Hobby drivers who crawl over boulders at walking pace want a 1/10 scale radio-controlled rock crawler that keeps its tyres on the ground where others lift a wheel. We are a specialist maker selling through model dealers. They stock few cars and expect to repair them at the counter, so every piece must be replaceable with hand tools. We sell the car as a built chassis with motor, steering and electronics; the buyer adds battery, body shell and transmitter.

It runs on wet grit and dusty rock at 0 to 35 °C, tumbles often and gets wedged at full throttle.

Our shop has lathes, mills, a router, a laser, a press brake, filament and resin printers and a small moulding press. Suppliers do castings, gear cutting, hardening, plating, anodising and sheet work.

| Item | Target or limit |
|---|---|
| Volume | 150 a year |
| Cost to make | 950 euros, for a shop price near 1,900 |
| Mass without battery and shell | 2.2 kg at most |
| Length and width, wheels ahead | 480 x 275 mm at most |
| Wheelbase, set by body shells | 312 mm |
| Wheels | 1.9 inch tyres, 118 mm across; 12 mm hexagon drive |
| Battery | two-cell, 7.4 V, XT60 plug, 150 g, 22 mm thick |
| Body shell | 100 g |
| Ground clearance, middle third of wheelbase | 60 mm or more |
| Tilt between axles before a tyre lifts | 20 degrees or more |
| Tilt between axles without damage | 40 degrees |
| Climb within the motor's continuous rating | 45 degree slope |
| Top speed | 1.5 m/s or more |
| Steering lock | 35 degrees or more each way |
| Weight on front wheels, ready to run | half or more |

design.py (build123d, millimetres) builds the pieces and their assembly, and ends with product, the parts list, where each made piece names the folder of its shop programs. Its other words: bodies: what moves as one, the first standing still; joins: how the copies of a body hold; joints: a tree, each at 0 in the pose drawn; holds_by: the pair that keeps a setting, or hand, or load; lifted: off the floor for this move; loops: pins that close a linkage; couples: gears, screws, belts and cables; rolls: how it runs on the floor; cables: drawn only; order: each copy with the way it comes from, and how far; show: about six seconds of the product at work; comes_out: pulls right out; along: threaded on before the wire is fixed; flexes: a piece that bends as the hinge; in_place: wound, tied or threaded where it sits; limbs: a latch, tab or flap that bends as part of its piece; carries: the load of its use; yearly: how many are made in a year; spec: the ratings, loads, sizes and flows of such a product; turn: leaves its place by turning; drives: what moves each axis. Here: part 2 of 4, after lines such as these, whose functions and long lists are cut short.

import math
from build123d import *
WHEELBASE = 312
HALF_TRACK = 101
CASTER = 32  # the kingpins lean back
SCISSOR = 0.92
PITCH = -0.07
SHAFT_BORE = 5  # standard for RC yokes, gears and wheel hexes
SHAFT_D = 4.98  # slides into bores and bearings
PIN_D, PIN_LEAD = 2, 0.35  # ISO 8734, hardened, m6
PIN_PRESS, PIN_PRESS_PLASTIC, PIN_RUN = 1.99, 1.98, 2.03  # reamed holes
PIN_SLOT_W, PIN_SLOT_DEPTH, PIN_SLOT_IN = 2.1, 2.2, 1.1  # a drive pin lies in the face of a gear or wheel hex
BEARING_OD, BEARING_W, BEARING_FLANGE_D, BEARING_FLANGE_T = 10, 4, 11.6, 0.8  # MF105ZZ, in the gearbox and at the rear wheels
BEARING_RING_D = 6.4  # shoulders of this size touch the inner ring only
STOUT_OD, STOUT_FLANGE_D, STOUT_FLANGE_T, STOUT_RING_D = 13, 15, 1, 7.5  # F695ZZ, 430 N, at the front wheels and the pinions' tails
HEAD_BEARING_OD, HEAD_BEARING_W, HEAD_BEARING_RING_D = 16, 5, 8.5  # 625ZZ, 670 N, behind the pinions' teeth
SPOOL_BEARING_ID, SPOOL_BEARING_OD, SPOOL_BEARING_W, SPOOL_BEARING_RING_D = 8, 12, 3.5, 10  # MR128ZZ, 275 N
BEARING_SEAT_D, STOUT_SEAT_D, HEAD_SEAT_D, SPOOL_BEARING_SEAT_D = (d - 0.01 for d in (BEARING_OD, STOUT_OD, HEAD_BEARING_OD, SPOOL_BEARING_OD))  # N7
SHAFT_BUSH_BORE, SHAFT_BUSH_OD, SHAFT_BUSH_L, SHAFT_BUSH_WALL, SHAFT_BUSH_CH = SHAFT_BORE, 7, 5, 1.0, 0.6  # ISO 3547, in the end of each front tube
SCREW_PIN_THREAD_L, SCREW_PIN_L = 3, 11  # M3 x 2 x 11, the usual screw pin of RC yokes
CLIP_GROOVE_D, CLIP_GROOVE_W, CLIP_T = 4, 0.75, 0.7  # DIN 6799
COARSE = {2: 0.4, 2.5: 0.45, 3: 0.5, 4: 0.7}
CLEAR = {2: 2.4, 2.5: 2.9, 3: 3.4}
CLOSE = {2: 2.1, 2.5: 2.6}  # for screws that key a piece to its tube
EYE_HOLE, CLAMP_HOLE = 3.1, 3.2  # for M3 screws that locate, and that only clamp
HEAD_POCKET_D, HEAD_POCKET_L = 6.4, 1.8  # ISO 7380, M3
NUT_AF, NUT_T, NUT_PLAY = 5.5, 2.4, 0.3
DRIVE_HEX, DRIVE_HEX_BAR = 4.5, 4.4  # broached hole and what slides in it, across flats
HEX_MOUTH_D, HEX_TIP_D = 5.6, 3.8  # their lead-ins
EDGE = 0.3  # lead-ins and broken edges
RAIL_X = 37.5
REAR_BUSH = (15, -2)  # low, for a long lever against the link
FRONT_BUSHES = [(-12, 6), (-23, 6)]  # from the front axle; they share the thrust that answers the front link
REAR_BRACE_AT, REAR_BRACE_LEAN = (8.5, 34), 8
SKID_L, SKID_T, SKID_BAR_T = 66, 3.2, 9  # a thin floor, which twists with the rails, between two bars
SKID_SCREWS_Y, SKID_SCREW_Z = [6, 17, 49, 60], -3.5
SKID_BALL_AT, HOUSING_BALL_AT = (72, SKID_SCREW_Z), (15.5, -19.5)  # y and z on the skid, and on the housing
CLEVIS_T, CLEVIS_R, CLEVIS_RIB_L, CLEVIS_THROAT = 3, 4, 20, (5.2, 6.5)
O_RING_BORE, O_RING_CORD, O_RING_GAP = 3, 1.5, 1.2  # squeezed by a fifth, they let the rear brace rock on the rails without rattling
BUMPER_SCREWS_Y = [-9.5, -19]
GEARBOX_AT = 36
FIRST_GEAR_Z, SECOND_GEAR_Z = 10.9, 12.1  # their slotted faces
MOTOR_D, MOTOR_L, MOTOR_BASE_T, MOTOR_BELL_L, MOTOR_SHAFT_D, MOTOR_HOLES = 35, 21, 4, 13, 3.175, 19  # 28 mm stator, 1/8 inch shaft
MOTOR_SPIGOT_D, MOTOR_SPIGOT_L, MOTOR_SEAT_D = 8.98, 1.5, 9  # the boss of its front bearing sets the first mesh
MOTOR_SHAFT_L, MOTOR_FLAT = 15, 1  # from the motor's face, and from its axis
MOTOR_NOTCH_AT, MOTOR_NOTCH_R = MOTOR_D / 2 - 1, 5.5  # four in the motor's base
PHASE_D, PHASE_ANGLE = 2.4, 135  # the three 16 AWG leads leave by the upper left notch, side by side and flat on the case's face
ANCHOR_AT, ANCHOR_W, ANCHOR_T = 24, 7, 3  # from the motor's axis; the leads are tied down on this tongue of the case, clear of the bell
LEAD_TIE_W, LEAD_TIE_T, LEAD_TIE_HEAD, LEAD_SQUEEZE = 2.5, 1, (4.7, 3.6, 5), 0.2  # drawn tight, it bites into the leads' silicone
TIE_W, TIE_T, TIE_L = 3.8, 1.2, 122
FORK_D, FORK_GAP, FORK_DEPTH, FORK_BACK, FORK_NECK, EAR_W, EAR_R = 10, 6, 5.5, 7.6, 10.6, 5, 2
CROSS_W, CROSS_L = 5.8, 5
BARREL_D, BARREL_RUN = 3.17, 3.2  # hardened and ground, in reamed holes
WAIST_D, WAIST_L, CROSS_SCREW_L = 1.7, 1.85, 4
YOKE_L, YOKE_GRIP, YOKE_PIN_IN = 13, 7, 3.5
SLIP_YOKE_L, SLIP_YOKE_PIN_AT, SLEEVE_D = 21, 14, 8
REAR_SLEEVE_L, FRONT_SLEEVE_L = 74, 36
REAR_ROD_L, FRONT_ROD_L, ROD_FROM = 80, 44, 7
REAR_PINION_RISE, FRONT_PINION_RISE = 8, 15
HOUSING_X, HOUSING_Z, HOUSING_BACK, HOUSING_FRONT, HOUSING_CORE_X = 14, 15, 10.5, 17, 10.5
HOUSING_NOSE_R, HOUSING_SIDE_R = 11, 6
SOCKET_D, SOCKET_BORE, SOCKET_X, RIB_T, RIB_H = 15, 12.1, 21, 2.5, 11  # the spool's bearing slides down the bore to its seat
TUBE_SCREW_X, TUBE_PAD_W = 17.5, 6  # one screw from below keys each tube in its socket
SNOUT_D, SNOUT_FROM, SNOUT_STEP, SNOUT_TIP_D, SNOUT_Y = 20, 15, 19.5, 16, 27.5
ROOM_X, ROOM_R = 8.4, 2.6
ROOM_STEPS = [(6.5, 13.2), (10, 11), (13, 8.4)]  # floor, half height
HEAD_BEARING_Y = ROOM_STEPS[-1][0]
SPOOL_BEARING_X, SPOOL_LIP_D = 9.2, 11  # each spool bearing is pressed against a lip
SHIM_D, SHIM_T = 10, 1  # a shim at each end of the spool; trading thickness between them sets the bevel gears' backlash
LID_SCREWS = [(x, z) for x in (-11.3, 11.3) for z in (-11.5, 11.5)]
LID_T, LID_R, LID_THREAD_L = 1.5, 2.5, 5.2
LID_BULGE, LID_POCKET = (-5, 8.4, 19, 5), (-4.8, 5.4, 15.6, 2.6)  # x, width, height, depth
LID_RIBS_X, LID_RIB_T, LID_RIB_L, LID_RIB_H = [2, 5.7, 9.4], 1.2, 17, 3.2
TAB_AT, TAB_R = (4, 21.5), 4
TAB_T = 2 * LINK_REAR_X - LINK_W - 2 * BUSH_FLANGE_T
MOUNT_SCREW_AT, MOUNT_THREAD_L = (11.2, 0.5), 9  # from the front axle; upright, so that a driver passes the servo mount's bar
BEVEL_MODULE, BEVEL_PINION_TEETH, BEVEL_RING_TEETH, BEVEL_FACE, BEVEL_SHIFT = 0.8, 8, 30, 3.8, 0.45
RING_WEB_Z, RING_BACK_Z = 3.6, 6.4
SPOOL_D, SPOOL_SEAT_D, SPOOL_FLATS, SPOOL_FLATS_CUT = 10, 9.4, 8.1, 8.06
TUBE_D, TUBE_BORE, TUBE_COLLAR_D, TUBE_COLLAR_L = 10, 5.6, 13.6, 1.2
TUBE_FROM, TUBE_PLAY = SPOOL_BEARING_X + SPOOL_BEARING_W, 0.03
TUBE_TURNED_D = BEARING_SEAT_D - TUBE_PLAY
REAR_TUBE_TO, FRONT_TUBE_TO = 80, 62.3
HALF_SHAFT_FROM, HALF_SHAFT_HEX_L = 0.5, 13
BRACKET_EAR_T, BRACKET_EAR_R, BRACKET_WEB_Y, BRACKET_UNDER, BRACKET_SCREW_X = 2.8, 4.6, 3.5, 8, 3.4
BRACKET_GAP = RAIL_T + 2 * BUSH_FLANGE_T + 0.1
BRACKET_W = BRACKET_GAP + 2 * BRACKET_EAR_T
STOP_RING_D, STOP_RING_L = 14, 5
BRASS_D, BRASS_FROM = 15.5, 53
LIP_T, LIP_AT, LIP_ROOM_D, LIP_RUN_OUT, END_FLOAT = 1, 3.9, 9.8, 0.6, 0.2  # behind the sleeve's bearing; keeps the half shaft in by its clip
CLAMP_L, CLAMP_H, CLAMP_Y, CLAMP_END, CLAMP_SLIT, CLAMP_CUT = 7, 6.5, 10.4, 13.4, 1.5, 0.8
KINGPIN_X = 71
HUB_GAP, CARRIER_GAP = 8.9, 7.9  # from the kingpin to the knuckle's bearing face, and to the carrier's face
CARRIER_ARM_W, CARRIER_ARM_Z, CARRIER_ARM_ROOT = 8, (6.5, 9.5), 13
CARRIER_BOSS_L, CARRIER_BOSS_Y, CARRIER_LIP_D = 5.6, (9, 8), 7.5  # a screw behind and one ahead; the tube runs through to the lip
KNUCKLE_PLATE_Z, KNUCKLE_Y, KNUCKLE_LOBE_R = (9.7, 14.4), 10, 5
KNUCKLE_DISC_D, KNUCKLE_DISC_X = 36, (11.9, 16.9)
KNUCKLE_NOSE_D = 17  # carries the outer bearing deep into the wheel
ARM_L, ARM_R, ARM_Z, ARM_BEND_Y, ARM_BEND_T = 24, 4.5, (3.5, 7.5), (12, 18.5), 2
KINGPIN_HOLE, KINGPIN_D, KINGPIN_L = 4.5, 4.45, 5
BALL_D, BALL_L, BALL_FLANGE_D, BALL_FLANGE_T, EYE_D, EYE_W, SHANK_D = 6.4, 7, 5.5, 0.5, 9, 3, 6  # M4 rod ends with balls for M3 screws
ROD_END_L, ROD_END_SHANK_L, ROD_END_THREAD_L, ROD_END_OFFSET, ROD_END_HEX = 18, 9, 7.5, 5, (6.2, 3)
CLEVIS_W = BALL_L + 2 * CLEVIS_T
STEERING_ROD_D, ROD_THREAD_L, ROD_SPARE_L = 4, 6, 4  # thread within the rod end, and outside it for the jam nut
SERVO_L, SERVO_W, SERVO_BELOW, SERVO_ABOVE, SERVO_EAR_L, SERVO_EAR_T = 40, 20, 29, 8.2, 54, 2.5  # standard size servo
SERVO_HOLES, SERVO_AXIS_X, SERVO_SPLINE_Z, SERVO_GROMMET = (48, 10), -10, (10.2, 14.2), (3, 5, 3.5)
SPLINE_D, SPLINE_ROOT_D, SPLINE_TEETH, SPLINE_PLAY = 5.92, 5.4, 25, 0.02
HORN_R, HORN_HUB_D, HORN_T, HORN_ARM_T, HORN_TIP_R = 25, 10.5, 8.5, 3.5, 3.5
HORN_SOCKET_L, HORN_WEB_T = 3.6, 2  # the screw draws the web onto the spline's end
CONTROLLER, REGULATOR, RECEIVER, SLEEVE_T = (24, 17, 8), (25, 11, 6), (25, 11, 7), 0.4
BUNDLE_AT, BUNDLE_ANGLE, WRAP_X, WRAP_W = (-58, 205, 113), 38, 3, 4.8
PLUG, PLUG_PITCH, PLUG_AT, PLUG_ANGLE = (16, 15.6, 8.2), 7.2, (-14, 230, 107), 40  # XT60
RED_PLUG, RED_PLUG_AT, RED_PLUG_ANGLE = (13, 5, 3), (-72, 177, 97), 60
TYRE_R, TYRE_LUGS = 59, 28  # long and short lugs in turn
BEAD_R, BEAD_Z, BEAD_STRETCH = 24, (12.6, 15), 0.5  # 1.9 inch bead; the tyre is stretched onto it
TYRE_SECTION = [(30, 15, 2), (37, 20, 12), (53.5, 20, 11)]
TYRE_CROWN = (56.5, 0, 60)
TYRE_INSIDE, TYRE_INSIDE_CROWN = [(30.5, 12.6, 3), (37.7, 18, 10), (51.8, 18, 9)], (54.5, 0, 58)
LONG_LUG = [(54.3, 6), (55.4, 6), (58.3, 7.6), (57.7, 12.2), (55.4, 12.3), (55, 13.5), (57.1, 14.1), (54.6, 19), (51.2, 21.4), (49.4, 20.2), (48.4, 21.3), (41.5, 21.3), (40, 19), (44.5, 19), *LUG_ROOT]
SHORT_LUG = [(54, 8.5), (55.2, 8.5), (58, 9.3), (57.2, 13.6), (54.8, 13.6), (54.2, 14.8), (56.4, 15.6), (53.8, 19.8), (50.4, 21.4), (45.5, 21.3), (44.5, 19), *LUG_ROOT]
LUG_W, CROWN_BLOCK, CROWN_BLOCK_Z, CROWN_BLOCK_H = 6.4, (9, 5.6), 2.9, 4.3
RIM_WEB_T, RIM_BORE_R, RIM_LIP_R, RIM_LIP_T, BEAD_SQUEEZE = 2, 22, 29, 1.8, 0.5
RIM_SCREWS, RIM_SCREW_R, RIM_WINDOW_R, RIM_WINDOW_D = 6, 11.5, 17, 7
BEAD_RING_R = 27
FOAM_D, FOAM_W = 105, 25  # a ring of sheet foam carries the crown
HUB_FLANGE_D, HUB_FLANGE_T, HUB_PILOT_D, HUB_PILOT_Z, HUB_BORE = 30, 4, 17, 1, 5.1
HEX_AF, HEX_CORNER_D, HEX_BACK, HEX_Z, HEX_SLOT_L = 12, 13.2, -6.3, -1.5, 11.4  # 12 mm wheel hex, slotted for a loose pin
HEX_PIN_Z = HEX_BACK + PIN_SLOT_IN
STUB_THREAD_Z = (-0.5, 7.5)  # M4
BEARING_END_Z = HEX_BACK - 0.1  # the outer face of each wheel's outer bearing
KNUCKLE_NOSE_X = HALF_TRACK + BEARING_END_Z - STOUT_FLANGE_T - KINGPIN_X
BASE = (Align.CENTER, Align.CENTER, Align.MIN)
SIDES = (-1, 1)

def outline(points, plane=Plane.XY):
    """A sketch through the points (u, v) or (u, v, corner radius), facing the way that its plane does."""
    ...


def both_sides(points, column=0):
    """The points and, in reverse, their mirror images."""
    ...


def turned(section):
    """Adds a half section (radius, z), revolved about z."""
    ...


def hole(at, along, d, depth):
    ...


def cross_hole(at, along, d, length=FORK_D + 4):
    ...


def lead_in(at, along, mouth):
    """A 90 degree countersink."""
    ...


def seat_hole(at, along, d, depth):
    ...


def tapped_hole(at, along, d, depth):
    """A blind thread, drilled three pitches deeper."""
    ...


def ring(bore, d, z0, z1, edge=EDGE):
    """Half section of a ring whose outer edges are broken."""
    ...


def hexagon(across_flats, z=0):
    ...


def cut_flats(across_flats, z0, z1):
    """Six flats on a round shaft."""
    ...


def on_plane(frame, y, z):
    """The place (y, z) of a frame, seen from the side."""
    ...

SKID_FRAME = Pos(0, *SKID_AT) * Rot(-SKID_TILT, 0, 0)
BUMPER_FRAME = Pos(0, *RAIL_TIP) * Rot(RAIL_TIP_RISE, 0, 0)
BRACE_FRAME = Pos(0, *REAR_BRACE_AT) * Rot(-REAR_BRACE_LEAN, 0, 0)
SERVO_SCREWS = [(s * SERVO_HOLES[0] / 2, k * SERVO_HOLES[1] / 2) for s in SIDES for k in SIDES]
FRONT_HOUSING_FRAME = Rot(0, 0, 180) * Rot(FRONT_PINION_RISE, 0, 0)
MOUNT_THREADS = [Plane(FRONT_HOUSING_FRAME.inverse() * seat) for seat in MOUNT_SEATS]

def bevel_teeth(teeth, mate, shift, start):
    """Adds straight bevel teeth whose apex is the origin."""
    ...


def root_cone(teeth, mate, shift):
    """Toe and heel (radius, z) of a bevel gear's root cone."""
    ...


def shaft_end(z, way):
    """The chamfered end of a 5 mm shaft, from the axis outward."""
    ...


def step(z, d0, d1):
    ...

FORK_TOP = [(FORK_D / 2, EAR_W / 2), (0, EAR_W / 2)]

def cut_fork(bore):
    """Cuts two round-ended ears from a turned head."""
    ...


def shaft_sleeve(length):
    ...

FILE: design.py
def make_rear_shaft_sleeve():
    return shaft_sleeve(REAR_SLEEVE_L)


def make_front_shaft_sleeve():
    return shaft_sleeve(FRONT_SLEEVE_L)


def shaft_rod_section(length):
    """Its ends are coned."""
    tip, r, near, far = HEX_TIP_D / 2, HEX_MOUTH_D / 2, -ROD_FROM, -ROD_FROM - length
    return [(0, far), (tip, far), (r, far + r - tip), (r, near - r + tip), (tip, near), (0, near)]


def shaft_rod(length):
    with BuildPart() as rod:
        turned(shaft_rod_section(length))
        extrude(hexagon(DRIVE_HEX_BAR, -ROD_FROM), -length, mode=Mode.INTERSECT)
        cross_hole((0, 0, -SLIP_YOKE_PIN_AT), (0, 1, 0), PIN_RUN)
    return rod.part


def make_rear_shaft_rod():
    return shaft_rod(REAR_ROD_L)


def make_front_shaft_rod():
    return shaft_rod(FRONT_ROD_L)


def make_cross_block():
    with BuildPart() as block:
        Box(CROSS_W, CROSS_W, CROSS_L)
        cross_hole((0, 0, 0), (1, 0, 0), BARREL_RUN)
        cross_hole((0, 0, 0), (0, 1, 0), PIN_RUN)
    return block.part


def trunnion_end(d):
    return [(0, FORK_D / 2), (d / 2 - 0.2, FORK_D / 2), (d / 2, FORK_D / 2 - 0.2)]


BARREL_SECTION = both_sides(trunnion_end(BARREL_D), 1)
CROSS_PIN_SECTION = both_sides([*trunnion_end(PIN_D), *step(WAIST_L / 2, PIN_D, WAIST_D)], 1)


def make_cross_barrel():
    with BuildPart() as barrel:
        turned(BARREL_SECTION)
        hole((0, 0, 0), (0, 0, 1), 2, FORK_D)
        cross_hole((0, 0, 0), (0, 0, 1), 2 - COARSE[2])
        cross_hole((0, 0, 0), (0, 1, 0), PIN_RUN)
    return barrel.part


def make_cross_pin():
    with BuildPart() as pin:
        turned(CROSS_PIN_SECTION)
    return pin.part


# ---------------------------------------------------------------- axles

def underside(front):
    """Straight down in the car, as its tilted housing sees it."""
    return Vector(0, 0, -1).rotate(Axis.X, -FRONT_PINION_RISE if front else -REAR_PINION_RISE)


def axle_housing(front):
    with BuildPart() as housing:
        for half, nose, radius in ((HOUSING_CORE_X, HOUSING_FRONT, HOUSING_NOSE_R), (HOUSING_X, HOUSING_BACK, HOUSING_SIDE_R)):
            extrude(outline(both_sides([(-HOUSING_BACK, HOUSING_Z), (nose, HOUSING_Z, radius)], 1), Plane.YZ), half, both=True)
        split(bisect_by=Plane.XZ.offset(-SNOUT_FROM))
        Cylinder(SOCKET_D / 2, 2 * SOCKET_X, rotation=(0, 90, 0))
        rib = both_sides([(SOCKET_X, SOCKET_D / 2 - 1), (SOCKET_X, SOCKET_D / 2), (HOUSING_X, RIB_H)])
        extrude(outline(rib, Plane.XZ), RIB_T / 2, both=True)
        with Locations(Plane((0, 0, 0), (1, 0, 0), underside(front))):
            Box(2 * SOCKET_X, TUBE_PAD_W, SOCKET_D / 2, align=BASE)
        with Locations(Plane((0, 0, 0), z_dir=(0, 1, 0))):
            Cylinder(SNOUT_D / 2, SNOUT_STEP, align=BASE)
            Cylinder(SNOUT_TIP_D / 2, SNOUT_Y, align=BASE)
        if front:
            y, z = HOUSING_BALL_AT
            clevis = [(y - 2 * CLEVIS_R, 0), (y - 2 * CLEVIS_R, 2 - HOUSING_Z), (y - CLEVIS_R, z - CLEVIS_R, CLEVIS_R), (SNOUT_STEP, z - CLEVIS_R, CLEVIS_R), (SNOUT_STEP, 0)]
            extrude(outline(clevis, Plane.YZ), CLEVIS_W / 2, both=True)
            with BuildSketch(Plane.XZ.offset(CLEVIS_THROAT[0] - y)):
                with Locations((0, z + CLEVIS_THROAT[1] - HOUSING_Z)):
                    SlotOverall(2 * HOUSING_Z, BALL_L, rotation=90)
            extrude(amount=-SNOUT_Y, mode=Mode.SUBTRACT)
            cross_hole((0, y, z), (1, 0, 0), EYE_HOLE)
            for seat in MOUNT_THREADS:
                tapped_hole(seat.origin, -seat.z_dir, 3, MOUNT_THREAD_L)
        else:
            y, z = TAB_AT
            extrude(outline([(y - TAB_R - 3, HOUSING_Z - 1), (y - TAB_R, z + TAB_R, TAB_R - 0.1), (y + TAB_R, z + TAB_R, TAB_R - 0.1), (y + TAB_R, HOUSING_Z - 3)], Plane.YZ), TAB_T / 2, both=True)
            cross_hole((0, y, z), (1, 0, 0), EYE_HOLE)
        for floor, half in ROOM_STEPS:
            with BuildSketch(Plane.XZ.offset(-floor)):
                RectangleRounded(2 * ROOM_X, 2 * half, ROOM_R)
            extrude(amount=floor + HOUSING_BACK, mode=Mode.SUBTRACT)
        cross_hole((0, 0, 0), (1, 0, 0), SPOOL_LIP_D, 2 * SOCKET_X)
        for s in SIDES:
            hole((s * SOCKET_X, 0, 0), (-s, 0, 0), SPOOL_BEARING_SEAT_D, SOCKET_X - SPOOL_BEARING_X)
            seat_hole((s * SOCKET_X, 0, 0), (-s, 0, 0), SOCKET_BORE, SOCKET_X - TUBE_FROM)
            hole((s * TUBE_SCREW_X, 0, 0), underside(front), CLOSE[2.5], SOCKET_D / 2)
        seat_hole((0, SNOUT_Y, 0), (0, -1, 0), STOUT_SEAT_D, SNOUT_Y)
        seat_hole((0, HEAD_BEARING_Y, 0), (0, 1, 0), HEAD_SEAT_D, HEAD_BEARING_W)
        for x, z in LID_SCREWS:
            tapped_hole((x, -HOUSING_BACK, z), (0, 1, 0), 2, LID_THREAD_L)
    return housing.part


def make_rear_housing():
    return axle_housing(False)


def make_front_housing():
    return axle_housing(True)


def make_gear_cover():
    with BuildPart() as cover:
        with BuildSketch():
            RectangleRounded(2 * HOUSING_X, 2 * HOUSING_Z, LID_R)
        extrude(amount=LID_T)
        with BuildSketch():
            with Locations((LID_BULGE[0], 0)):
                RectangleRounded(*LID_BULGE[1:3], 3.5)
        extrude(amount=LID_BULGE[3])
        with BuildSketch():
            with Locations(*[(x, 0) for x in LID_RIBS_X]):
                SlotOverall(LID_RIB_L, LID_RIB_T, rotation=90)
        extrude(amount=LID_RIB_H)
        with BuildSketch():  # room for the ring gear
            with Locations((LID_POCKET[0], 0)):
                RectangleRounded(*LID_POCKET[1:3], 1.6)
        extrude(amount=LID_POCKET[3], mode=Mode.SUBTRACT)
        for x, y in LID_SCREWS:
            hole((x, y, 0), (0, 0, 1), CLEAR[2], LID_T)
    return cover.part


SPOOL_JOURNAL_D = SPOOL_BEARING_ID - 0.02
SPOOL_END = SPOOL_BEARING_X - SHIM_T - 0.05
SPOOL_SECTION = [(0, -TUBE_FROM), (SPOOL_JOURNAL_D / 2 - EDGE, -TUBE_FROM), (SPOOL_JOURNAL_D / 2, EDGE - TUBE_FROM), *step(-SPOOL_END, SPOOL_JOURNAL_D, SPOOL_D - 2 * EDGE),
                 (SPOOL_D / 2, EDGE - SPOOL_END), *step(RING_WEB_Z, SPOOL_D, SPOOL_SEAT_D - 0.04), (SPOOL_SEAT_D / 2 - 0.02, SPOOL_END - EDGE),
                 *step(SPOOL_END, SPOOL_SEAT_D - 2 * EDGE, SPOOL_JOURNAL_D), (SPOOL_JOURNAL_D / 2, TUBE_FROM - EDGE), (SPOOL_JOURNAL_D / 2 - EDGE, TUBE_FROM), (0, TUBE_FROM)]


def make_spool():
    with BuildPart() as spool:
        turned(SPOOL_SECTION)
        with Locations(*[(0, s * (SPOOL_FLATS_CUT / 2 + 1), RING_WEB_Z) for s in SIDES]):
            Box(SPOOL_D, 2, SPOOL_END, align=BASE, mode=Mode.SUBTRACT)
        extrude(hexagon(DRIVE_HEX), TUBE_FROM, both=True, mode=Mode.SUBTRACT)
        for s in SIDES:
            lead_in((0, 0, s * TUBE_FROM), (0, 0, -s), HEX_MOUTH_D)
    return spool.part


def tube_section(end):
    spigot, r = (SOCKET_BORE - TUBE_PLAY) / 2, TUBE_TURNED_D / 2
    return [(0, TUBE_FROM), (spigot - 0.2, TUBE_FROM), (spigot, TUBE_FROM + 0.6), (spigot, SOCKET_X), (TUBE_COLLAR_D / 2, SOCKET_X),
            (TUBE_COLLAR_D / 2, SOCKET_X + TUBE_COLLAR_L), (r, SOCKET_X + TUBE_COLLAR_L), (r, end - EDGE), (r - EDGE, end), (0, end)]


TUBE_RECESS_D, TUBE_RECESS_L = 10.5, 0.5  # clears the bearing's inner ring
CARRIER_SCREW_X = BRASS_FROM + CARRIER_BOSS_L / 2
TUBE_THREADS = [(TUBE_SCREW_X, 0, 2.5), *((RAIL_X + s * BRACKET_SCREW_X, 0, 2) for s in SIDES)]  # place along the tube, angle from below, size
FRONT_TUBE_THREADS = [*TUBE_THREADS, *((CARRIER_SCREW_X, s * (90 - CASTER) + turn, 2.5) for s in SIDES for turn in (0, 180))]  # a pair for each side, so that the tube fits both


def axle_tube(end, threads):
    with BuildPart() as tube:
        turned(tube_section(end))
        hole((0, 0, 0), (0, 0, 1), TUBE_BORE, end)
        hole((0, 0, TUBE_FROM), (0, 0, 1), TUBE_RECESS_D, TUBE_RECESS_L)
        for z, angle, d in threads:
            hole((0, 0, z), Vector(1, 0).rotate(Axis.Z, angle), d, TUBE_D)
    return tube.part


def make_rear_tube():
    return axle_tube(REAR_TUBE_TO, TUBE_THREADS)


def make_front_tube():
    with BuildPart() as tube:
        add(axle_tube(FRONT_TUBE_TO, FRONT_TUBE_THREADS))
        seat_hole((0, 0, FRONT_TUBE_TO), (0, 0, -1), SHAFT_BUSH_OD, SHAFT_BUSH_L)
    return tube.part


def rail_bracket(eyes):
    """The tube's axis is x; the ears point to +y."""
    web, r = BRACKET_WEB_Y, BRACKET_EAR_R
    (first_y, z), last_y = eyes[0], eyes[-1][0]
    side = [(-web, -BRACKET_UNDER, 1), (web + 2, -BRACKET_UNDER, 4), (last_y + r, z - r + 1, r - 1), (last_y + r, z + r, r - 0.2), (first_y - r, z + r, 4), (web, web + 1.5), (web, 0), (-web, 0)]
    with BuildPart() as bracket:
        extrude(outline(side, Plane.YZ), BRACKET_W / 2, both=True)
        cross_hole((0, 0, 0), (1, 0, 0), TUBE_D, BRACKET_W)
        with Locations((0, web, 0)):
            Box(BRACKET_GAP, 2 * last_y, 2 * last_y, align=(Align.CENTER, Align.MIN, Align.CENTER), mode=Mode.SUBTRACT)
        for y, z in eyes:
            cross_hole((0, y, z), (1, 0, 0), EYE_HOLE, BRACKET_W)
        for s in SIDES:
            hole((s * BRACKET_SCREW_X, 0, 0), (0, 0, -1), CLOSE[2], BRACKET_UNDER)
    return bracket.part


FRONT_EYES = [(-y, z) for y, z in FRONT_BUSHES]


def make_rear_bracket():
    return rail_bracket([REAR_BUSH])


def make_front_bracket():
    return rail_bracket(FRONT_EYES)


STOP_RING_SECTION = ring(TUBE_D, STOP_RING_D, 0, STOP_RING_L)


def make_stop_ring():
    with BuildPart() as stop:
        turned(STOP_RING_SECTION)
        hole((0, 0, STOP_RING_L / 2), (1, 0, 0), 2, STOP_RING_D)
    return stop.part


def lug(plane, reach, length):
    """Adds a lug that points to -y of the plane."""
    extrude(outline(both_sides([(CLAMP_H / 2, 0), (CLAMP_H / 2, -reach, 0.8)]), plane), length)


BRASS_L = HALF_TRACK + BEARING_END_Z - BEARING_FLANGE_T - BRASS_FROM
BRASS_SECTION = [(0, 0), (BRASS_D / 2, 0), (BRASS_D / 2, BRASS_L - 0.5), (BRASS_D / 2 - 0.5, BRASS_L), (0, BRASS_L)]
LIP_Z = (BRASS_L - LIP_AT - LIP_T, BRASS_L - LIP_AT)


def make_brass_sleeve():
    with BuildPart() as sleeve:
        turned(BRASS_SECTION)
        lug(Plane.XY, CLAMP_END, CLAMP_L)
        hole((0, 0, 0), (0, 0, 1), TUBE_BORE, BRASS_L)
        for end, along, depth in ((0, 1, LIP_Z[0]), (BRASS_L, -1, LIP_AT)):  # for the tube, and for the bearing
            hole((0, 0, end), (0, 0, along), LIP_ROOM_D, depth)
            seat_hole((0, 0, end), (0, 0, along), BEARING_SEAT_D, depth - LIP_RUN_OUT)
        Box(CLAMP_SLIT, CLAMP_END, CLAMP_L + CLAMP_CUT, align=(Align.CENTER, Align.MAX, Align.MIN), mode=Mode.SUBTRACT)
        with Locations((0, 0, CLAMP_L)):  # frees the clamp from the rest
            Box(BRASS_D, CLAMP_END, CLAMP_CUT, align=(Align.CENTER, Align.MAX, Align.MIN), mode=Mode.SUBTRACT)
        cross_hole((0, -CLAMP_Y, CLAMP_L / 2), (1, 0, 0), CLAMP_HOLE)
    return sleeve.part


def stub_end(middle):
    """From the plain stub to the tip of its M4 thread; middle is the z of the tyre's middle."""
    start, tip = (middle + z for z in STUB_THREAD_Z)
    return [(SHAFT_D / 2, start - 0.5), (2, start), (2, tip - 0.5), (1.5, tip), (0, tip)]


CLIP_X = BRASS_FROM + LIP_Z[0] - END_FLOAT - CLIP_T
REAR_HALF_SHAFT_SECTION = [*shaft_end(HALF_SHAFT_FROM, 1), *stub_end(HALF_TRACK)]


def make_rear_half_shaft():
    with BuildPart() as shaft:
        turned(REAR_HALF_SHAFT_SECTION)
        cut_flats(DRIVE_HEX_BAR, HALF_SHAFT_FROM, HALF_SHAFT_FROM + HALF_SHAFT_HEX_L)
        with BuildSketch(Plane.XY.offset(CLIP_X)):
            Circle(SHAFT_BORE)
            Circle(CLIP_GROOVE_D / 2, mode=Mode.SUBTRACT)
        extrude(amount=CLIP_GROOVE_W, mode=Mode.SUBTRACT)
        cross_hole((0, 0, HALF_TRACK + HEX_PIN_Z), (1, 0, 0), PIN_RUN)
    return shaft.part


FORK_SHOULDER = HUB_GAP - STOUT_FLANGE_T - 0.1
FORK_ON_SHAFT = [*step(-FORK_SHOULDER, SHAFT_D, BEARING_RING_D), (FORK_D / 2, -FORK_BACK + 0.2), *FORK_TOP]
FRONT_SHAFT_END = HALF_SHAFT_FROM - KINGPIN_X
FRONT_HALF_SHAFT_SECTION = [*shaft_end(FRONT_SHAFT_END, 1), *FORK_ON_SHAFT]
WHEEL_OFFSET = HALF_TRACK - KINGPIN_X
STUB_AXLE_SECTION = [*((r, -z) for r, z in stub_end(WHEEL_OFFSET)[::-1]), *FORK_ON_SHAFT]


def make_front_half_shaft():
    with BuildPart() as shaft:
        turned(FRONT_HALF_SHAFT_SECTION)
        cut_fork(PIN_RUN)
        cut_flats(DRIVE_HEX_BAR, FRONT_SHAFT_END, FRONT_SHAFT_END + HALF_SHAFT_HEX_L)
    return shaft.part


def make_stub_axle():
    with BuildPart() as stub:
        turned(STUB_AXLE_SECTION)
        cut_fork(BARREL_RUN)
        cross_hole((0, 0, -WHEEL_OFFSET - HEX_PIN_Z), (1, 0, 0), PIN_RUN)
    return stub.part


# ---------------------------------------------------------------- steering

CARRIER_FROM = BRASS_FROM - KINGPIN_X


def make_hub_carrier():
    w = CARRIER_ARM_W / 2
    with BuildPart() as carrier:
        with BuildSketch(Plane.YZ.offset(CARRIER_FROM)):
            Circle(BRASS_D / 2)
        extrude(amount=-CARRIER_GAP - CARRIER_FROM)
        for s, reach in zip(SIDES, CARRIER_BOSS_Y):
            lug(Plane((CARRIER_FROM, 0, 0), (0, 0, s), (1, 0, 0)), reach, CARRIER_BOSS_L)
        with BuildSketch():
            Circle(w)
            Rectangle(CARRIER_ARM_ROOT, CARRIER_ARM_W, align=(Align.MAX, Align.CENTER))
        extrude(amount=CARRIER_ARM_Z[1], both=True)
        with Locations((-CARRIER_GAP, 0, 0)):
            Box(2 * CARRIER_GAP, BRASS_D, 2 * CARRIER_ARM_Z[0], align=(Align.MIN, Align.CENTER, Align.CENTER), mode=Mode.SUBTRACT)
        hole((0, 0, 0), (-1, 0, 0), CARRIER_LIP_D, -CARRIER_FROM)
        seat_hole((CARRIER_FROM, 0, 0), (1, 0, 0), BEARING_SEAT_D, FRONT_TUBE_TO - BRASS_FROM)
        cross_hole((0, 0, 0), (0, 0, 1), 3, 2 * CARRIER_ARM_Z[1])
        cross_hole((CARRIER_SCREW_X - KINGPIN_X, 0, 0), (0, 1, 0), CLOSE[2.5], 2 * max(CARRIER_BOSS_Y))
    return carrier.part


def knuckle(side):
    (low, high), (disc_in, disc_out), (bend_from, bend_to) = KNUCKLE_PLATE_Z, KNUCKLE_DISC_X, ARM_BEND_Y
    plate = both_sides([(disc_in, KNUCKLE_Y), (disc_in - 5, KNUCKLE_Y)], 1)
    plate.insert(2, (-2 * KNUCKLE_LOBE_R + 0.3, 0, KNUCKLE_LOBE_R))
    with BuildPart() as part:
        with BuildSketch():
            add(outline([(1, 5), (disc_in, 5), (disc_in, KNUCKLE_Y), (disc_in - 3.4, KNUCKLE_Y), (ARM_R - 0.1, ARM_L + 0.9), (0.1 - ARM_R, ARM_L - 0.9), (0.5, KNUCKLE_Y - 1, 3)]))
            with Locations((0, ARM_L)):
                Circle(ARM_R)
        extrude(amount=high)
        arm = [(0, high), (bend_from, high), (bend_to, ARM_Z[1], 2), (ARM_L + ARM_R, ARM_Z[1]), (ARM_L + ARM_R, ARM_Z[0]), (bend_to - ARM_BEND_T, ARM_Z[0]), (bend_from - ARM_BEND_T, low, 2), (0, low)]
        extrude(outline(arm, Plane.YZ), disc_out, both=True, mode=Mode.INTERSECT)
        for s in SIDES:
            extrude(outline(plate, Plane.XY.offset(s * low)), s * (high - low))
        with Locations(((HUB_GAP + disc_in) / 2, 0, 0)):
            Box(disc_in - HUB_GAP, 2 * KNUCKLE_Y, 2 * high)
        with BuildSketch(Plane.YZ.offset(disc_in)):  # the weight
            Circle(KNUCKLE_DISC_D / 2)
        extrude(amount=disc_out - disc_in)
        with BuildSketch(Plane.YZ.offset(disc_out)):
            Circle(KNUCKLE_NOSE_D / 2)
        extrude(amount=KNUCKLE_NOSE_X - disc_out)
        for x, along in ((HUB_GAP, 1), (KNUCKLE_NOSE_X, -1)):
            seat_hole((x, 0, 0), (along, 0, 0), STOUT_SEAT_D, KNUCKLE_NOSE_X - HUB_GAP)
        cross_hole((0, 0, 0), (0, 0, 1), KINGPIN_HOLE, 2 * high)
        hole((0, ARM_L, 0), (0, 0, 1), EYE_HOLE, high)
        if side < 0:
            mirror(about=Plane.YZ, mode=Mode.REPLACE)
    return part.part


def make_right_knuckle():
    return knuckle(1)


def make_left_knuckle():
    return knuckle(-1)


KINGPIN_SECTION = ring(EYE_HOLE, KINGPIN_D, 0, KINGPIN_L, 0.15)


def make_kingpin_bush():
    with BuildPart() as bush:
        turned(KINGPIN_SECTION)
    return bush.part


def steering_rod_section(length):
    """Between the rod ends it is that long; both ends are M4."""
    tip, r = length / 2 + ROD_THREAD_L, STEERING_ROD_D / 2
    return both_sides([(0, tip), (r - 0.5, tip), (r, tip - 0.5)], 1)


def steering_rod(length):
    with BuildPart() as rod:
        turned(steering_rod_section(length))
    return rod.part


def make_tie_rod():
    return steering_rod(TIE_ROD_L)


def make_drag_link():
    return steering_rod(DRAG_LINK_L)


def make_front_link():
    return steering_rod(FRONT_LINK_L)

# ---------------------------------------------------------------- wheels

RIM_W = BEAD_Z[1] + RIM_LIP_T - BEAD_SQUEEZE
RIM_OUTSIDE = [(BEAD_R - 0.5, 0), (BEAD_R, 0.5), (BEAD_R, RIM_W - RIM_LIP_T), (RIM_LIP_R - 0.4, RIM_W - RIM_LIP_T), (RIM_LIP_R, RIM_W - RIM_LIP_T + 0.4), (RIM_LIP_R, RIM_W - 0.5), (RIM_LIP_R - 0.5, RIM_W)]
RIM_INSIDE = [(RIM_BORE_R + 1.5, RIM_W), (RIM_BORE_R, RIM_W - 1.5), (RIM_BORE_R, RIM_WEB_T + 1), (RIM_BORE_R - 1, RIM_WEB_T), (HUB_PILOT_D / 2, RIM_WEB_T), (HUB_PILOT_D / 2, 0)]


def circle_of(radius, start=0.0):
    return [Vector(radius, 0).rotate(Axis.Z, start + 360 * k / RIM_SCREWS) for k in range(RIM_SCREWS)]


def make_rim_half():
    with BuildPart() as rim:
        turned(RIM_OUTSIDE + RIM_INSIDE)
        with BuildSketch():
            with Locations(*circle_of(RIM_SCREW_R)):
                Circle(CLEAR[3] / 2)
            with Locations(*circle_of(RIM_WINDOW_R, 180 / RIM_SCREWS)):
                Circle(RIM_WINDOW_D / 2)
        extrude(amount=RIM_WEB_T, mode=Mode.SUBTRACT)
    return rim.part


BEAD_RING_SECTION = ring(2 * BEAD_R + 0.3, 2 * BEAD_RING_R, -BEAD_Z[0], BEAD_Z[0], 0.5)


def make_bead_ring():
    with BuildPart() as bead_ring:
        turned(BEAD_RING_SECTION)
    return bead_ring.part


def make_tyre_foam():
    with BuildPart() as foam:
        turned([*step(-FOAM_W / 2, 2 * BEAD_RING_R, FOAM_D), *step(FOAM_W / 2, FOAM_D, 2 * BEAD_RING_R)])
    return foam.part


HUB_BACK = -RIM_WEB_T - HUB_FLANGE_T
HUB_SECTION = [*step(HUB_BACK, 0, HUB_FLANGE_D), *step(-RIM_WEB_T, HUB_FLANGE_D, HUB_PILOT_D - 0.1), (HUB_PILOT_D / 2 - 0.05, HUB_PILOT_Z - EDGE),
               (HUB_PILOT_D / 2 - 0.05 - EDGE, HUB_PILOT_Z), (0, HUB_PILOT_Z)]


def make_wheel_hub():
    with BuildPart() as hub:
        turned(HUB_SECTION)
        hole((0, 0, HUB_BACK), (0, 0, 1), HUB_BORE, HUB_FLANGE_D)
        with BuildSketch(Plane.XY.offset(HUB_BACK)) as socket:  # 12 mm wheel hex
            RegularPolygon(HEX_AF / 2 + 0.05, 6, major_radius=False)
            fillet(socket.vertices(), 1.6)
        extrude(amount=HEX_Z - HUB_BACK, mode=Mode.SUBTRACT)
        for at in circle_of(RIM_SCREW_R):
            hole(at, (0, 0, -1), 3, RIM_WEB_T + HUB_FLANGE_T)
    return hub.part


HEX_SECTION = [*step(HEX_BACK, 0, BEARING_RING_D), (HEX_CORNER_D / 2, HEX_BACK + 0.4), (HEX_CORNER_D / 2, HEX_Z - 0.6), (HEX_AF / 2, HEX_Z), (0, HEX_Z)]


def make_wheel_hex():
    with BuildPart() as drive:
        turned(HEX_SECTION)
        extrude(hexagon(HEX_AF), HEX_BACK, mode=Mode.INTERSECT)
        hole((0, 0, 0), (0, 0, -1), SHAFT_BORE, -HEX_BACK)
        with BuildSketch(Plane.XY.offset(HEX_BACK)):
            SlotOverall(HEX_SLOT_L, PIN_SLOT_W)
        extrude(amount=PIN_SLOT_DEPTH, mode=Mode.SUBTRACT)
    return drive.part


# ---------------------------------------------------------------- bought parts

def tyre_section(half, crown, bead_r, bead_z):
    points = both_sides([(bead_r, bead_z), *half], 1)
    points.insert(len(points) // 2, crown)
    return outline(points, Plane.XZ)


def make_tyre():
    pitch = 360 / TYRE_LUGS
    length, width = CROWN_BLOCK
    block = both_sides([(length / 2, 0.6), (length / 4, width / 2)]) + both_sides([(length / 2, -0.6), (length / 4, -width / 2)])[::-1]
    with BuildPart() as tyre:
        revolve(tyre_section(TYRE_SECTION, TYRE_CROWN, BEAD_R - BEAD_STRETCH, BEAD_Z[1]), Axis.Z)
        revolve(tyre_section(TYRE_INSIDE, TYRE_INSIDE_CROWN, BEAD_R - 1, BEAD_Z[0]), Axis.Z, mode=Mode.SUBTRACT)
        tread = []
        for s in SIDES:
            lugs = [extrude(outline([(r, s * z) for r, z in lug], Plane.XZ), LUG_W / 2, both=True, mode=Mode.PRIVATE) for lug in (LONG_LUG, SHORT_LUG)]
            crown = extrude(outline([(y, z + s * CROWN_BLOCK_Z) for y, z in block], Plane.YZ.offset(TYRE_R - 0.15)), -CROWN_BLOCK_H, mode=Mode.PRIVATE)
            for k in range(TYRE_LUGS):
                tread += [lugs[k % 2].rotate(Axis.Z, (k + s / 4) * pitch), crown.rotate(Axis.Z, (k - s / 4) * pitch)]
        add(tread, clean=False)
    return tyre.part


def make_bevel_pinion():
    toe, heel = root_cone(BEVEL_PINION_TEETH, BEVEL_RING_TEETH, BEVEL_SHIFT)
    seat = HEAD_BEARING_Y - 0.05
    with BuildPart() as pinion:
        turned([(0, toe[1]), toe, heel, (BEARING_RING_D / 2, heel[1] + 0.1), *step(seat, BEARING_RING_D, SHAFT_D), *shaft_end(PINION_YOKE_Y + YOKE_GRIP, -1)[::-1]])
        bevel_teeth(BEVEL_PINION_TEETH, BEVEL_RING_TEETH, BEVEL_SHIFT, 0)
        cross_hole((0, 0, PINION_YOKE_Y + YOKE_PIN_IN), (1, 0, 0), PIN_RUN)
    return pinion.part


PINION_YOKE_Y = SNOUT_Y + STOUT_FLANGE_T + 0.1


def make_ring_gear():
    toe, heel = root_cone(BEVEL_RING_TEETH, BEVEL_PINION_TEETH, -BEVEL_SHIFT)
    with BuildPart() as gear:
        turned([(0, RING_WEB_Z), (toe[0] - 0.3, RING_WEB_Z), toe, heel, (heel[0] - 0.5, RING_BACK_Z), (6.2, RING_BACK_Z), (6.2, SPOOL_END - 0.5), (5.7, SPOOL_END), (0, SPOOL_END)])
        bevel_teeth(BEVEL_RING_TEETH, BEVEL_PINION_TEETH, -BEVEL_SHIFT, 180 / BEVEL_RING_TEETH)
        with BuildSketch():
            Circle(SPOOL_SEAT_D / 2)
            Rectangle(SPOOL_D, SPOOL_FLATS, mode=Mode.INTERSECT)
        extrude(amount=ROOM_X, mode=Mode.SUBTRACT)
    return gear.part


def flanged_outer(d, flange_d, flange_t, ring_d):
    """The flange bears on z = 0."""
    r, flange, inner, back = d / 2, flange_d / 2, ring_d / 2 + 0.2, flange_t - BEARING_W
    with BuildPart() as outer:
        turned([(inner, back + 0.2), (r - 0.7, back + 0.2), (r - 0.7, back), (r, back), (r, 0), (flange, 0), (flange, flange_t),
                (r - 0.7, flange_t), (r - 0.7, flange_t - 0.2), (inner, flange_t - 0.2)])
    return outer.part


def make_bearing_outer():
    return flanged_outer(BEARING_OD, BEARING_FLANGE_D, BEARING_FLANGE_T, BEARING_RING_D)


def make_stout_bearing_outer():
    return flanged_outer(STOUT_OD, STOUT_FLANGE_D, STOUT_FLANGE_T, STOUT_RING_D)


def plain_ring(bore, d, z0, z1):
    with BuildPart() as part:
        turned([*step(z0, bore, d), *step(z1, d, bore)])
    return part.part


def make_bearing_inner():
    return plain_ring(SHAFT_BORE, BEARING_RING_D + 0.3, BEARING_FLANGE_T - BEARING_W, BEARING_FLANGE_T)


def make_stout_bearing_inner():
    return plain_ring(SHAFT_BORE, STOUT_RING_D + 0.3, STOUT_FLANGE_T - BEARING_W, STOUT_FLANGE_T)


def make_head_bearing_outer():
    return plain_ring(HEAD_BEARING_RING_D + 0.1, HEAD_BEARING_OD, -HEAD_BEARING_W, 0)


def make_head_bearing_inner():
    return plain_ring(SHAFT_BORE, HEAD_BEARING_RING_D, -HEAD_BEARING_W, 0)


def make_spool_bearing_outer():
    return plain_ring(SPOOL_BEARING_RING_D + 0.1, SPOOL_BEARING_OD, 0, SPOOL_BEARING_W)


def make_spool_bearing_inner():
    return plain_ring(SPOOL_BEARING_ID, SPOOL_BEARING_RING_D, 0, SPOOL_BEARING_W)


def make_spool_shim():
    return plain_ring(SPOOL_BEARING_ID + 0.05, SHIM_D, -SHIM_T, 0)


def make_shaft_bush():
    lead = SHAFT_BUSH_CH * math.tan(math.radians(20))
    with BuildPart() as bush:
        Cylinder(SHAFT_BUSH_OD / 2, SHAFT_BUSH_L, align=(Align.CENTER, Align.CENTER, Align.MIN))
        chamfer(bush.edges().filter_by(GeomType.CIRCLE), SHAFT_BUSH_CH, lead, reference=bush.faces().filter_by(GeomType.CYLINDER)[0])
        Cylinder(SHAFT_BUSH_BORE / 2, 3 * SHAFT_BUSH_L, mode=Mode.SUBTRACT)
        chamfer(bush.edges().filter_by(GeomType.CIRCLE).filter_by(lambda e: abs(e.radius - SHAFT_BUSH_BORE / 2) < 0.01), 0.2 * SHAFT_BUSH_WALL)
        with Locations((0, -SHAFT_BUSH_OD / 2, 0)):
            Box(0.1 + 0.008 * SHAFT_BUSH_OD, SHAFT_BUSH_OD, 3 * SHAFT_BUSH_L, mode=Mode.SUBTRACT)  # the joint
    return bush.part


def make_motor_stator():
    """The mounting face is z = 0; the bell lies toward +z."""
    with BuildPart() as stator:
        Cylinder(MOTOR_D / 2 - 2, MOTOR_BASE_T, align=BASE)
        with PolarLocations(MOTOR_NOTCH_AT, 4, 45):
            Cylinder(MOTOR_NOTCH_R, MOTOR_BASE_T, align=BASE, mode=Mode.SUBTRACT)
        Cylinder(5, MOTOR_L - 3, align=BASE)
        with BuildSketch(Plane.XY.offset(MOTOR_L - MOTOR_BELL_L)):  # twelve wound poles
            Circle(8)
            with PolarLocations(10.5, 12):
                Rectangle(7, 3.8)
        extrude(amount=9)
        with Locations((0, 0, -MOTOR_SPIGOT_L)):
            Cylinder(MOTOR_SPIGOT_D / 2, MOTOR_SPIGOT_L, align=BASE)
        cross_hole((0, 0, 0), (0, 0, 1), MOTOR_SHAFT_D + 0.05, 2 * MOTOR_L)
        for s in SIDES:
            hole((0, s * MOTOR_HOLES / 2, 0), (0, 0, 1), 3, MOTOR_BASE_T)
    return stator.part


def make_motor_bell():
    r, shaft, rim, clip = MOTOR_D / 2, MOTOR_SHAFT_D / 2, MOTOR_L - MOTOR_BELL_L, -MOTOR_SPIGOT_L - 0.1
    with BuildPart() as bell:
        turned([(0, -MOTOR_SHAFT_L), (shaft, -MOTOR_SHAFT_L), (shaft, clip - 0.7), (3, clip - 0.7), (3, clip), (shaft, clip), (shaft, MOTOR_L - 2.9), (4, MOTOR_L - 2.9), (4, MOTOR_L - 2), (r - 3, MOTOR_L - 2),
                (r - 3, rim), (r, rim), (r, MOTOR_L - 1), (r - 1, MOTOR_L), (0, MOTOR_L)])
        with Locations((-MOTOR_FLAT, 0, -MOTOR_SHAFT_L)):  # the flat for the pinion's set screw
            Box(MOTOR_SHAFT_D, 2 * MOTOR_SHAFT_D, MOTOR_SHAFT_L - FIRST_GEAR_Z, align=(Align.MAX, Align.CENTER, Align.MIN), mode=Mode.SUBTRACT)
        with Locations((0, 0, MOTOR_L)), PolarLocations(9.5, 6):
            Cylinder(3, 6, mode=Mode.SUBTRACT)
    return bell.part


def make_servo_case():
    """The ears bear on z = 0."""
    with BuildPart() as servo:
        with BuildSketch(Plane.XY.offset(-SERVO_BELOW)):
            RectangleRounded(SERVO_L, SERVO_W, 1.5)
        extrude(amount=SERVO_BELOW + SERVO_ABOVE)
        with BuildSketch():
            RectangleRounded(SERVO_EAR_L, SERVO_W - 1.5, 2)
            with Locations(*SERVO_SCREWS):
                Circle(2, mode=Mode.SUBTRACT)
        extrude(amount=SERVO_EAR_T)
        with Locations(*[(0, s * SERVO_W / 2, 7 + 3.6 * k - SERVO_BELOW) for s in SIDES for k in range(5)]):  # cooling ribs
            Cylinder(1, SERVO_L, rotation=(0, 90, 0), mode=Mode.SUBTRACT)
        with Locations((0, 0, -SERVO_BELOW)), GridLocations(SERVO_L - 5, SERVO_W - 5, 2, 2):  # the case's screws
            Cylinder(2, 2, mode=Mode.SUBTRACT)
            Cylinder(1.6, 1, align=BASE)
        with Locations((SERVO_AXIS_X, 0, SERVO_ABOVE)):
            Cylinder(6.5, SERVO_SPLINE_Z[0] - SERVO_ABOVE - 0.2, align=BASE)
        hole((SERVO_AXIS_X, 0, 0), (0, 0, 1), 6.05, SERVO_SPLINE_Z[0])
        with Locations((-SERVO_L / 2, 0, SERVO_GROMMET[2] - SERVO_BELOW)):
            Box(*SERVO_GROMMET)
    return servo.part


def spline_points(play=0.0):
    return [Vector((SPLINE_ROOT_D if k % 2 else SPLINE_D) / 2 + play, 0).rotate(Axis.Z, 180 * k / SPLINE_TEETH) for k in range(2 * SPLINE_TEETH)]


HORN_Z = SERVO_SPLINE_Z[1] - HORN_SOCKET_L


def make_servo_horn():
    with BuildPart() as horn:
        Cylinder(HORN_HUB_D / 2, HORN_T, align=BASE)
        with BuildSketch(Plane.XY.offset(HORN_T)):
            add(outline(both_sides([(HORN_HUB_D / 2 - 0.1, 0), (HORN_TIP_R, HORN_R)])))
            with Locations((0, HORN_R)):
                Circle(HORN_TIP_R)
        extrude(amount=-HORN_ARM_T)
        extrude(outline([(p.X, p.Y) for p in spline_points(SPLINE_PLAY)]), HORN_SOCKET_L, mode=Mode.SUBTRACT)  # 25 tooth servo spline
        hole((0, 0, 0), (0, 0, 1), CLAMP_HOLE, HORN_T)
        hole((0, 0, HORN_SOCKET_L + HORN_WEB_T), (0, 0, 1), HEAD_POCKET_D, HORN_T)
        hole((0, HORN_R, 0), (0, 0, 1), 3, HORN_T)
    return horn.part


def make_servo_output():
    with BuildPart() as output:
        with Locations((0, 0, 0.1)):
            Cylinder(3, SERVO_SPLINE_Z[0] - 0.1, align=BASE)
        extrude(outline([(p.X, p.Y) for p in spline_points()], Plane.XY.offset(SERVO_SPLINE_Z[0])), SERVO_SPLINE_Z[1] - SERVO_SPLINE_Z[0])
        hole((0, 0, SERVO_SPLINE_Z[1]), (0, 0, -1), 3, 7)
    return output.part


def rod_end(offset):
    """The ball's centre is the origin, its screw lies along z and the shank along +x, offset toward +y."""
    bend = Vector(ROD_END_L - ROD_END_SHANK_L, offset)
    with BuildPart() as end:
        Cylinder(EYE_D / 2, EYE_W)
        with Locations(Plane(bend.normalized() * 3.6, z_dir=bend)):
            Cone(EYE_W / 2 - 0.1, SHANK_D / 2 - 0.1, bend.length - 3.6, align=BASE)
        with Locations(bend):
            Sphere(SHANK_D / 2 - 0.05)
        with Locations(Plane(bend, z_dir=(1, 0, 0))):
            Cylinder(SHANK_D / 2, ROD_END_SHANK_L, align=BASE)
        if offset:  # flats for a spanner
            with BuildSketch(Plane.YZ.offset(ROD_END_L - ROD_END_SHANK_L / 2)), Locations((offset, 0)):
                RegularPolygon(ROD_END_HEX[0] / 2, 6, major_radius=False)
            extrude(amount=ROD_END_HEX[1] / 2, both=True)
        Sphere(BALL_D / 2 + 0.03, mode=Mode.SUBTRACT)
        hole((ROD_END_L, offset, 0), (-1, 0, 0), STEERING_ROD_D, ROD_END_THREAD_L)
    return end.part


def make_bent_rod_end():
    return rod_end(ROD_END_OFFSET)


def make_rod_end():
    return rod_end(0)


def make_pivot_ball():
    with BuildPart() as ball:
        Sphere(BALL_D / 2)
        turned(both_sides([(0, BALL_L / 2), (BALL_FLANGE_D / 2, BALL_L / 2), (BALL_FLANGE_D / 2, BALL_L / 2 - BALL_FLANGE_T), (2.2, BALL_L / 2 - 1)], 1))
        Cylinder(1.51, BALL_L, mode=Mode.SUBTRACT)
    return ball.part


def make_cable_tie():
    """A screw-mount tie, left open and uncut; its eye lies on z = 0 and its strap points to +y."""
    with BuildPart() as tie:
        with BuildSketch():
            Circle(3.8)
            Rectangle(6, 7, align=(Align.CENTER, Align.MIN))
            Rectangle(TIE_W, TIE_L, align=(Align.CENTER, Align.MIN))
            Circle(CLEAR[2.5] / 2, mode=Mode.SUBTRACT)
        extrude(amount=TIE_T)
        with Locations((0, 8.5, 0)):
            Box(5.8, 5.5, 4.4, align=BASE)
            with Locations((0, 0, TIE_T)):
                Box(TIE_W + 0.2, 1.8, 4, align=BASE, mode=Mode.SUBTRACT)
    return tie.part


def shrink_sleeve(length, height, thickness):
    """Its length lies along x, its height along y."""
    with BuildPart() as sleeve:
        with BuildSketch(Plane.YZ):
            RectangleRounded(height, thickness, 2.5)
            RectangleRounded(height - 2 * SLEEVE_T, thickness - 2 * SLEEVE_T, 2.5 - SLEEVE_T, mode=Mode.SUBTRACT)
        extrude(amount=length / 2, both=True)
    return sleeve.part


def fitted_board(length, height, thickness, chips):
    """A board with a row of chips on each face and a solder tab at each end."""
    with BuildPart() as board:
        Box(length - 4, height - 2 * SLEEVE_T - 0.2, 1)
        Box(length, height - 4, 1)
        with GridLocations((length - 6) / chips, 0, chips, 1):
            Box((length - 6) / chips - 1.5, height - 5.2, thickness - 2 * SLEEVE_T)
    return board.part


def make_battery_plug():
    """XT60, male; it opens toward +x."""
    length, height, thickness = PLUG
    shell = lambda wall: outline(both_sides([(wall - height / 2, thickness / 2 - wall), (height / 2 - 2.6, thickness / 2 - wall), (height / 2 - wall, thickness / 2 - 2.6)], 1), Plane.YZ)
    with BuildPart() as plug:
        extrude(shell(0), length / 2, both=True)
        extrude(shell(0.8), length / 2, mode=Mode.SUBTRACT)
        with Locations(*[(-2, s * PLUG_PITCH / 2, 0) for s in SIDES]):
            Cylinder(1.75, length + 2, rotation=(0, 90, 0))
    return plug.part


def make_red_plug():
    with BuildPart() as plug:
        Box(*RED_PLUG)
        chamfer(plug.edges().filter_by(Axis.X), 0.5)
    return plug.part


def make_bundle_tie():
    """Lies round the regulator and the receiver, which stand side by side."""
    span, height, shift = REGULATOR[2] + RECEIVER[2], REGULATOR[1], -RECEIVER[2] / 2
    with BuildPart() as tie:
        with BuildSketch(Plane.YZ), Locations((shift, 0)):
            RectangleRounded(span + 2 * TIE_T, height + 2 * TIE_T, 2.5 + TIE_T)
            with Locations((0, -height / 2 - 2)):
                Rectangle(5, 4)
            RectangleRounded(span, height, 2.5, mode=Mode.SUBTRACT)
        extrude(amount=WRAP_W / 2, both=True)
    return tie.part


def make_lead_tie():
    """Lies round the case's tongue and the motor's leads, which run along x under z = 0; its tail is cut flush."""
    side, under, t = ANCHOR_W / 2, LEAD_SQUEEZE - PHASE_D, LEAD_TIE_T
    with BuildPart() as tie:
        with BuildSketch(Plane.YZ):
            add(outline(both_sides([(side + t, under - t, PHASE_D / 2 + t), (side + t, ANCHOR_T + t, t)])))
            add(outline(both_sides([(side, under, PHASE_D / 2), (side, ANCHOR_T)])), mode=Mode.SUBTRACT)
        extrude(amount=LEAD_TIE_W / 2, both=True)
        with Locations((0, -side, ANCHOR_T + t / 2)):
            Box(*LEAD_TIE_HEAD, align=(Align.CENTER, Align.MAX, Align.CENTER))
    return tie.part


def screw_shank(d, length):
    return [(0, -length), (d * 0.38, -length), (d / 2, d * 0.12 - length), (d / 2, 0)]


def button_screw(d, length):
    """ISO 7380."""
    r, h, key = {2.5: (2.35, 1.4, 1.5), 3: (2.85, 1.65, 2)}[d]
    with BuildPart() as screw:
        with BuildSketch(Plane.XZ):
            with BuildLine():
                Polyline((key * 0.6, h), (0, h), *screw_shank(d, length), (r, 0), (r, 0.25))
                RadiusArc((r, 0.25), (key * 0.6, h), -r * 1.3)
            make_face()
        revolve(axis=Axis.Z)
        extrude(hexagon(key, h), -0.65 * h, mode=Mode.SUBTRACT)
    return screw.part


def flanged_screw(length):
    """ISO 7380-2, M3."""
    with BuildPart() as screw:
        add(button_screw(3, length))
        Cylinder(3.45, 0.55, align=BASE)
    return screw.part


def cap_screw(d, length):
    """ISO 4762."""
    r, key = {2: (1.9, 1.5), 2.5: (2.25, 2)}[d]
    with BuildPart() as screw:
        turned([*screw_shank(d, length), (r, 0), (r, d - 0.2), (r - 0.2, d), (0, d)])
        extrude(hexagon(key, d), -0.55 * d, mode=Mode.SUBTRACT)
    return screw.part


def make_screw_pin():
    """The top of its threaded end is z = 0."""
    with BuildPart() as screw:
        turned([*screw_shank(PIN_D, SCREW_PIN_L)[:-1], *step(-SCREW_PIN_THREAD_L, PIN_D, 3), *step(0, 3, 0)])
        extrude(hexagon(1.5), -1.5, mode=Mode.SUBTRACT)
    return screw.part


def set_screw(length):
    """ISO 4026, M2."""
    with BuildPart() as screw:
        turned([*screw_shank(2, length), (0, 0)])
        extrude(hexagon(0.9), -0.8, mode=Mode.SUBTRACT)
    return screw.part


def nut(d, locking):
    """ISO 10511 with its nylon insert; else ISO 4032 for M3, and the thin ISO 4035 for M4."""
    flats, t, tall = {3: (NUT_AF, NUT_T, 4), 4: (7, 3.2 if locking else 2, 5)}[d]
    with BuildPart() as part:
        turned([(d / 2, 0), (flats / 2, 0), (flats * 0.58, 0.35), (flats * 0.58, t - 0.35), (flats / 2, t),
                *([(flats * 0.47, t), (flats * 0.4, tall), (d / 2, tall)] if locking else [(d / 2, t)])])
        extrude(hexagon(flats), tall, mode=Mode.INTERSECT)
    return part.part


def dowel(length):
    """ISO 8734; its lead is at z = 0."""
    r = PIN_D / 2
    with BuildPart() as pin:
        turned([(0, 0), (r - PIN_LEAD * math.tan(math.radians(15)), 0), (r, PIN_LEAD), (r, length, 0.16), (0, length)])
    return pin.part


def make_o_ring():
    with BuildPart() as o_ring:
        Torus((O_RING_BORE + O_RING_CORD) / 2, O_RING_CORD / 2)
    return o_ring.part


def make_shaft_clip():
    with BuildPart() as clip:
        with BuildSketch():
            Circle(4.5)
            Circle(CLIP_GROOVE_D / 2, mode=Mode.SUBTRACT)
            add(outline([(0, 1.65), (5, 1.9), (5, -1.9), (0, -1.65)]), mode=Mode.SUBTRACT)
        extrude(amount=CLIP_T)
    return clip.part


# ---------------------------------------------------------------- where the pieces stand

OUT = {-1: Rot(0, -90, 0), 1: Rot(0, 90, 0)}  # turns z to the left or right
FLIP = {-1: Rot(0, 180, 0), 1: Rot(0, 0, 0)}  # turns a right-hand place over to the left
FORWARD, BACKWARD, OVER = Rot(-90, 0, 0), Rot(90, 0, 0), Rot(180, 0, 0)


def spot(frame, x=0.0, y=0.0, z=0.0):
    return (frame * Pos(x, y, z)).position


def way(frame, x=0.0, y=0.0, z=1.0):
    return spot(frame, x, y, z) - spot(frame)


def facing(at, along, across):
    """z along, and x as near across as can be."""
    along = along.normalized()
    return Plane(at, across - along * across.dot(along), along).location


SKID_MIDDLE = spot(SKID_FRAME, 0, SKID_L / 2, SKID_SCREW_Z)


def flexed(y, z):
    """How a cross member at (y, z) rolls when the rails scissor."""
    at = Vector(0, y, z)
    line = at - SKID_MIDDLE
    return Pos(at) * Location((0, 0, 0), line.normalized(), -SCISSOR * line.length / RAIL_X) * Pos(-at)


REAR = Pos(0, 0, TYRE_R) * Rot(PITCH, 0, 0)
CAR = REAR * flexed(*REAR_BUSH).inverse()
FRONT_EYE_MIDDLE = (WHEELBASE + sum(y for y, z in FRONT_BUSHES) / 2, FRONT_BUSHES[0][1])
FRONT = CAR * flexed(*FRONT_EYE_MIDDLE) * Pos(0, WHEELBASE, 0)
SKID = CAR * SKID_FRAME
RAIL = {s: CAR * Pos(SKID_MIDDLE) * Rot(s * SCISSOR, 0, 0) * Pos(-SKID_MIDDLE) * Pos(s * RAIL_X, 0, 0) for s in SIDES}
REAR_BRACE = CAR * flexed(*REAR_BRACE_AT) * BRACE_FRAME
FRONT_BRACE = CAR * flexed(*on_plane(BUMPER_FRAME, sum(BUMPER_SCREWS_Y) / 2, 0)) * BUMPER_FRAME
GEARBOX = SKID * Pos(0, GEARBOX_AT, 0) * BACKWARD
AXLES = [REAR * Rot(REAR_PINION_RISE, 0, 0), FRONT * FRONT_HOUSING_FRAME]

LINK_PIVOT, LINK_APEX = spot(SKID, 0, SKID_SCREWS_Y[0], SKID_SCREW_Z), spot(AXLES[0], 0, *TAB_AT)
LINK_L = round((LINK_PIVOT - LINK_APEX).length, 1)
LINK = facing(LINK_APEX, LINK_PIVOT - LINK_APEX, way(SKID, 1, 0, 0)) * BACKWARD
LINK_BALLS = [SKID * Pos(0, *SKID_BALL_AT) * OUT[1], AXLES[1] * Pos(0, *HOUSING_BALL_AT) * OUT[-1]]
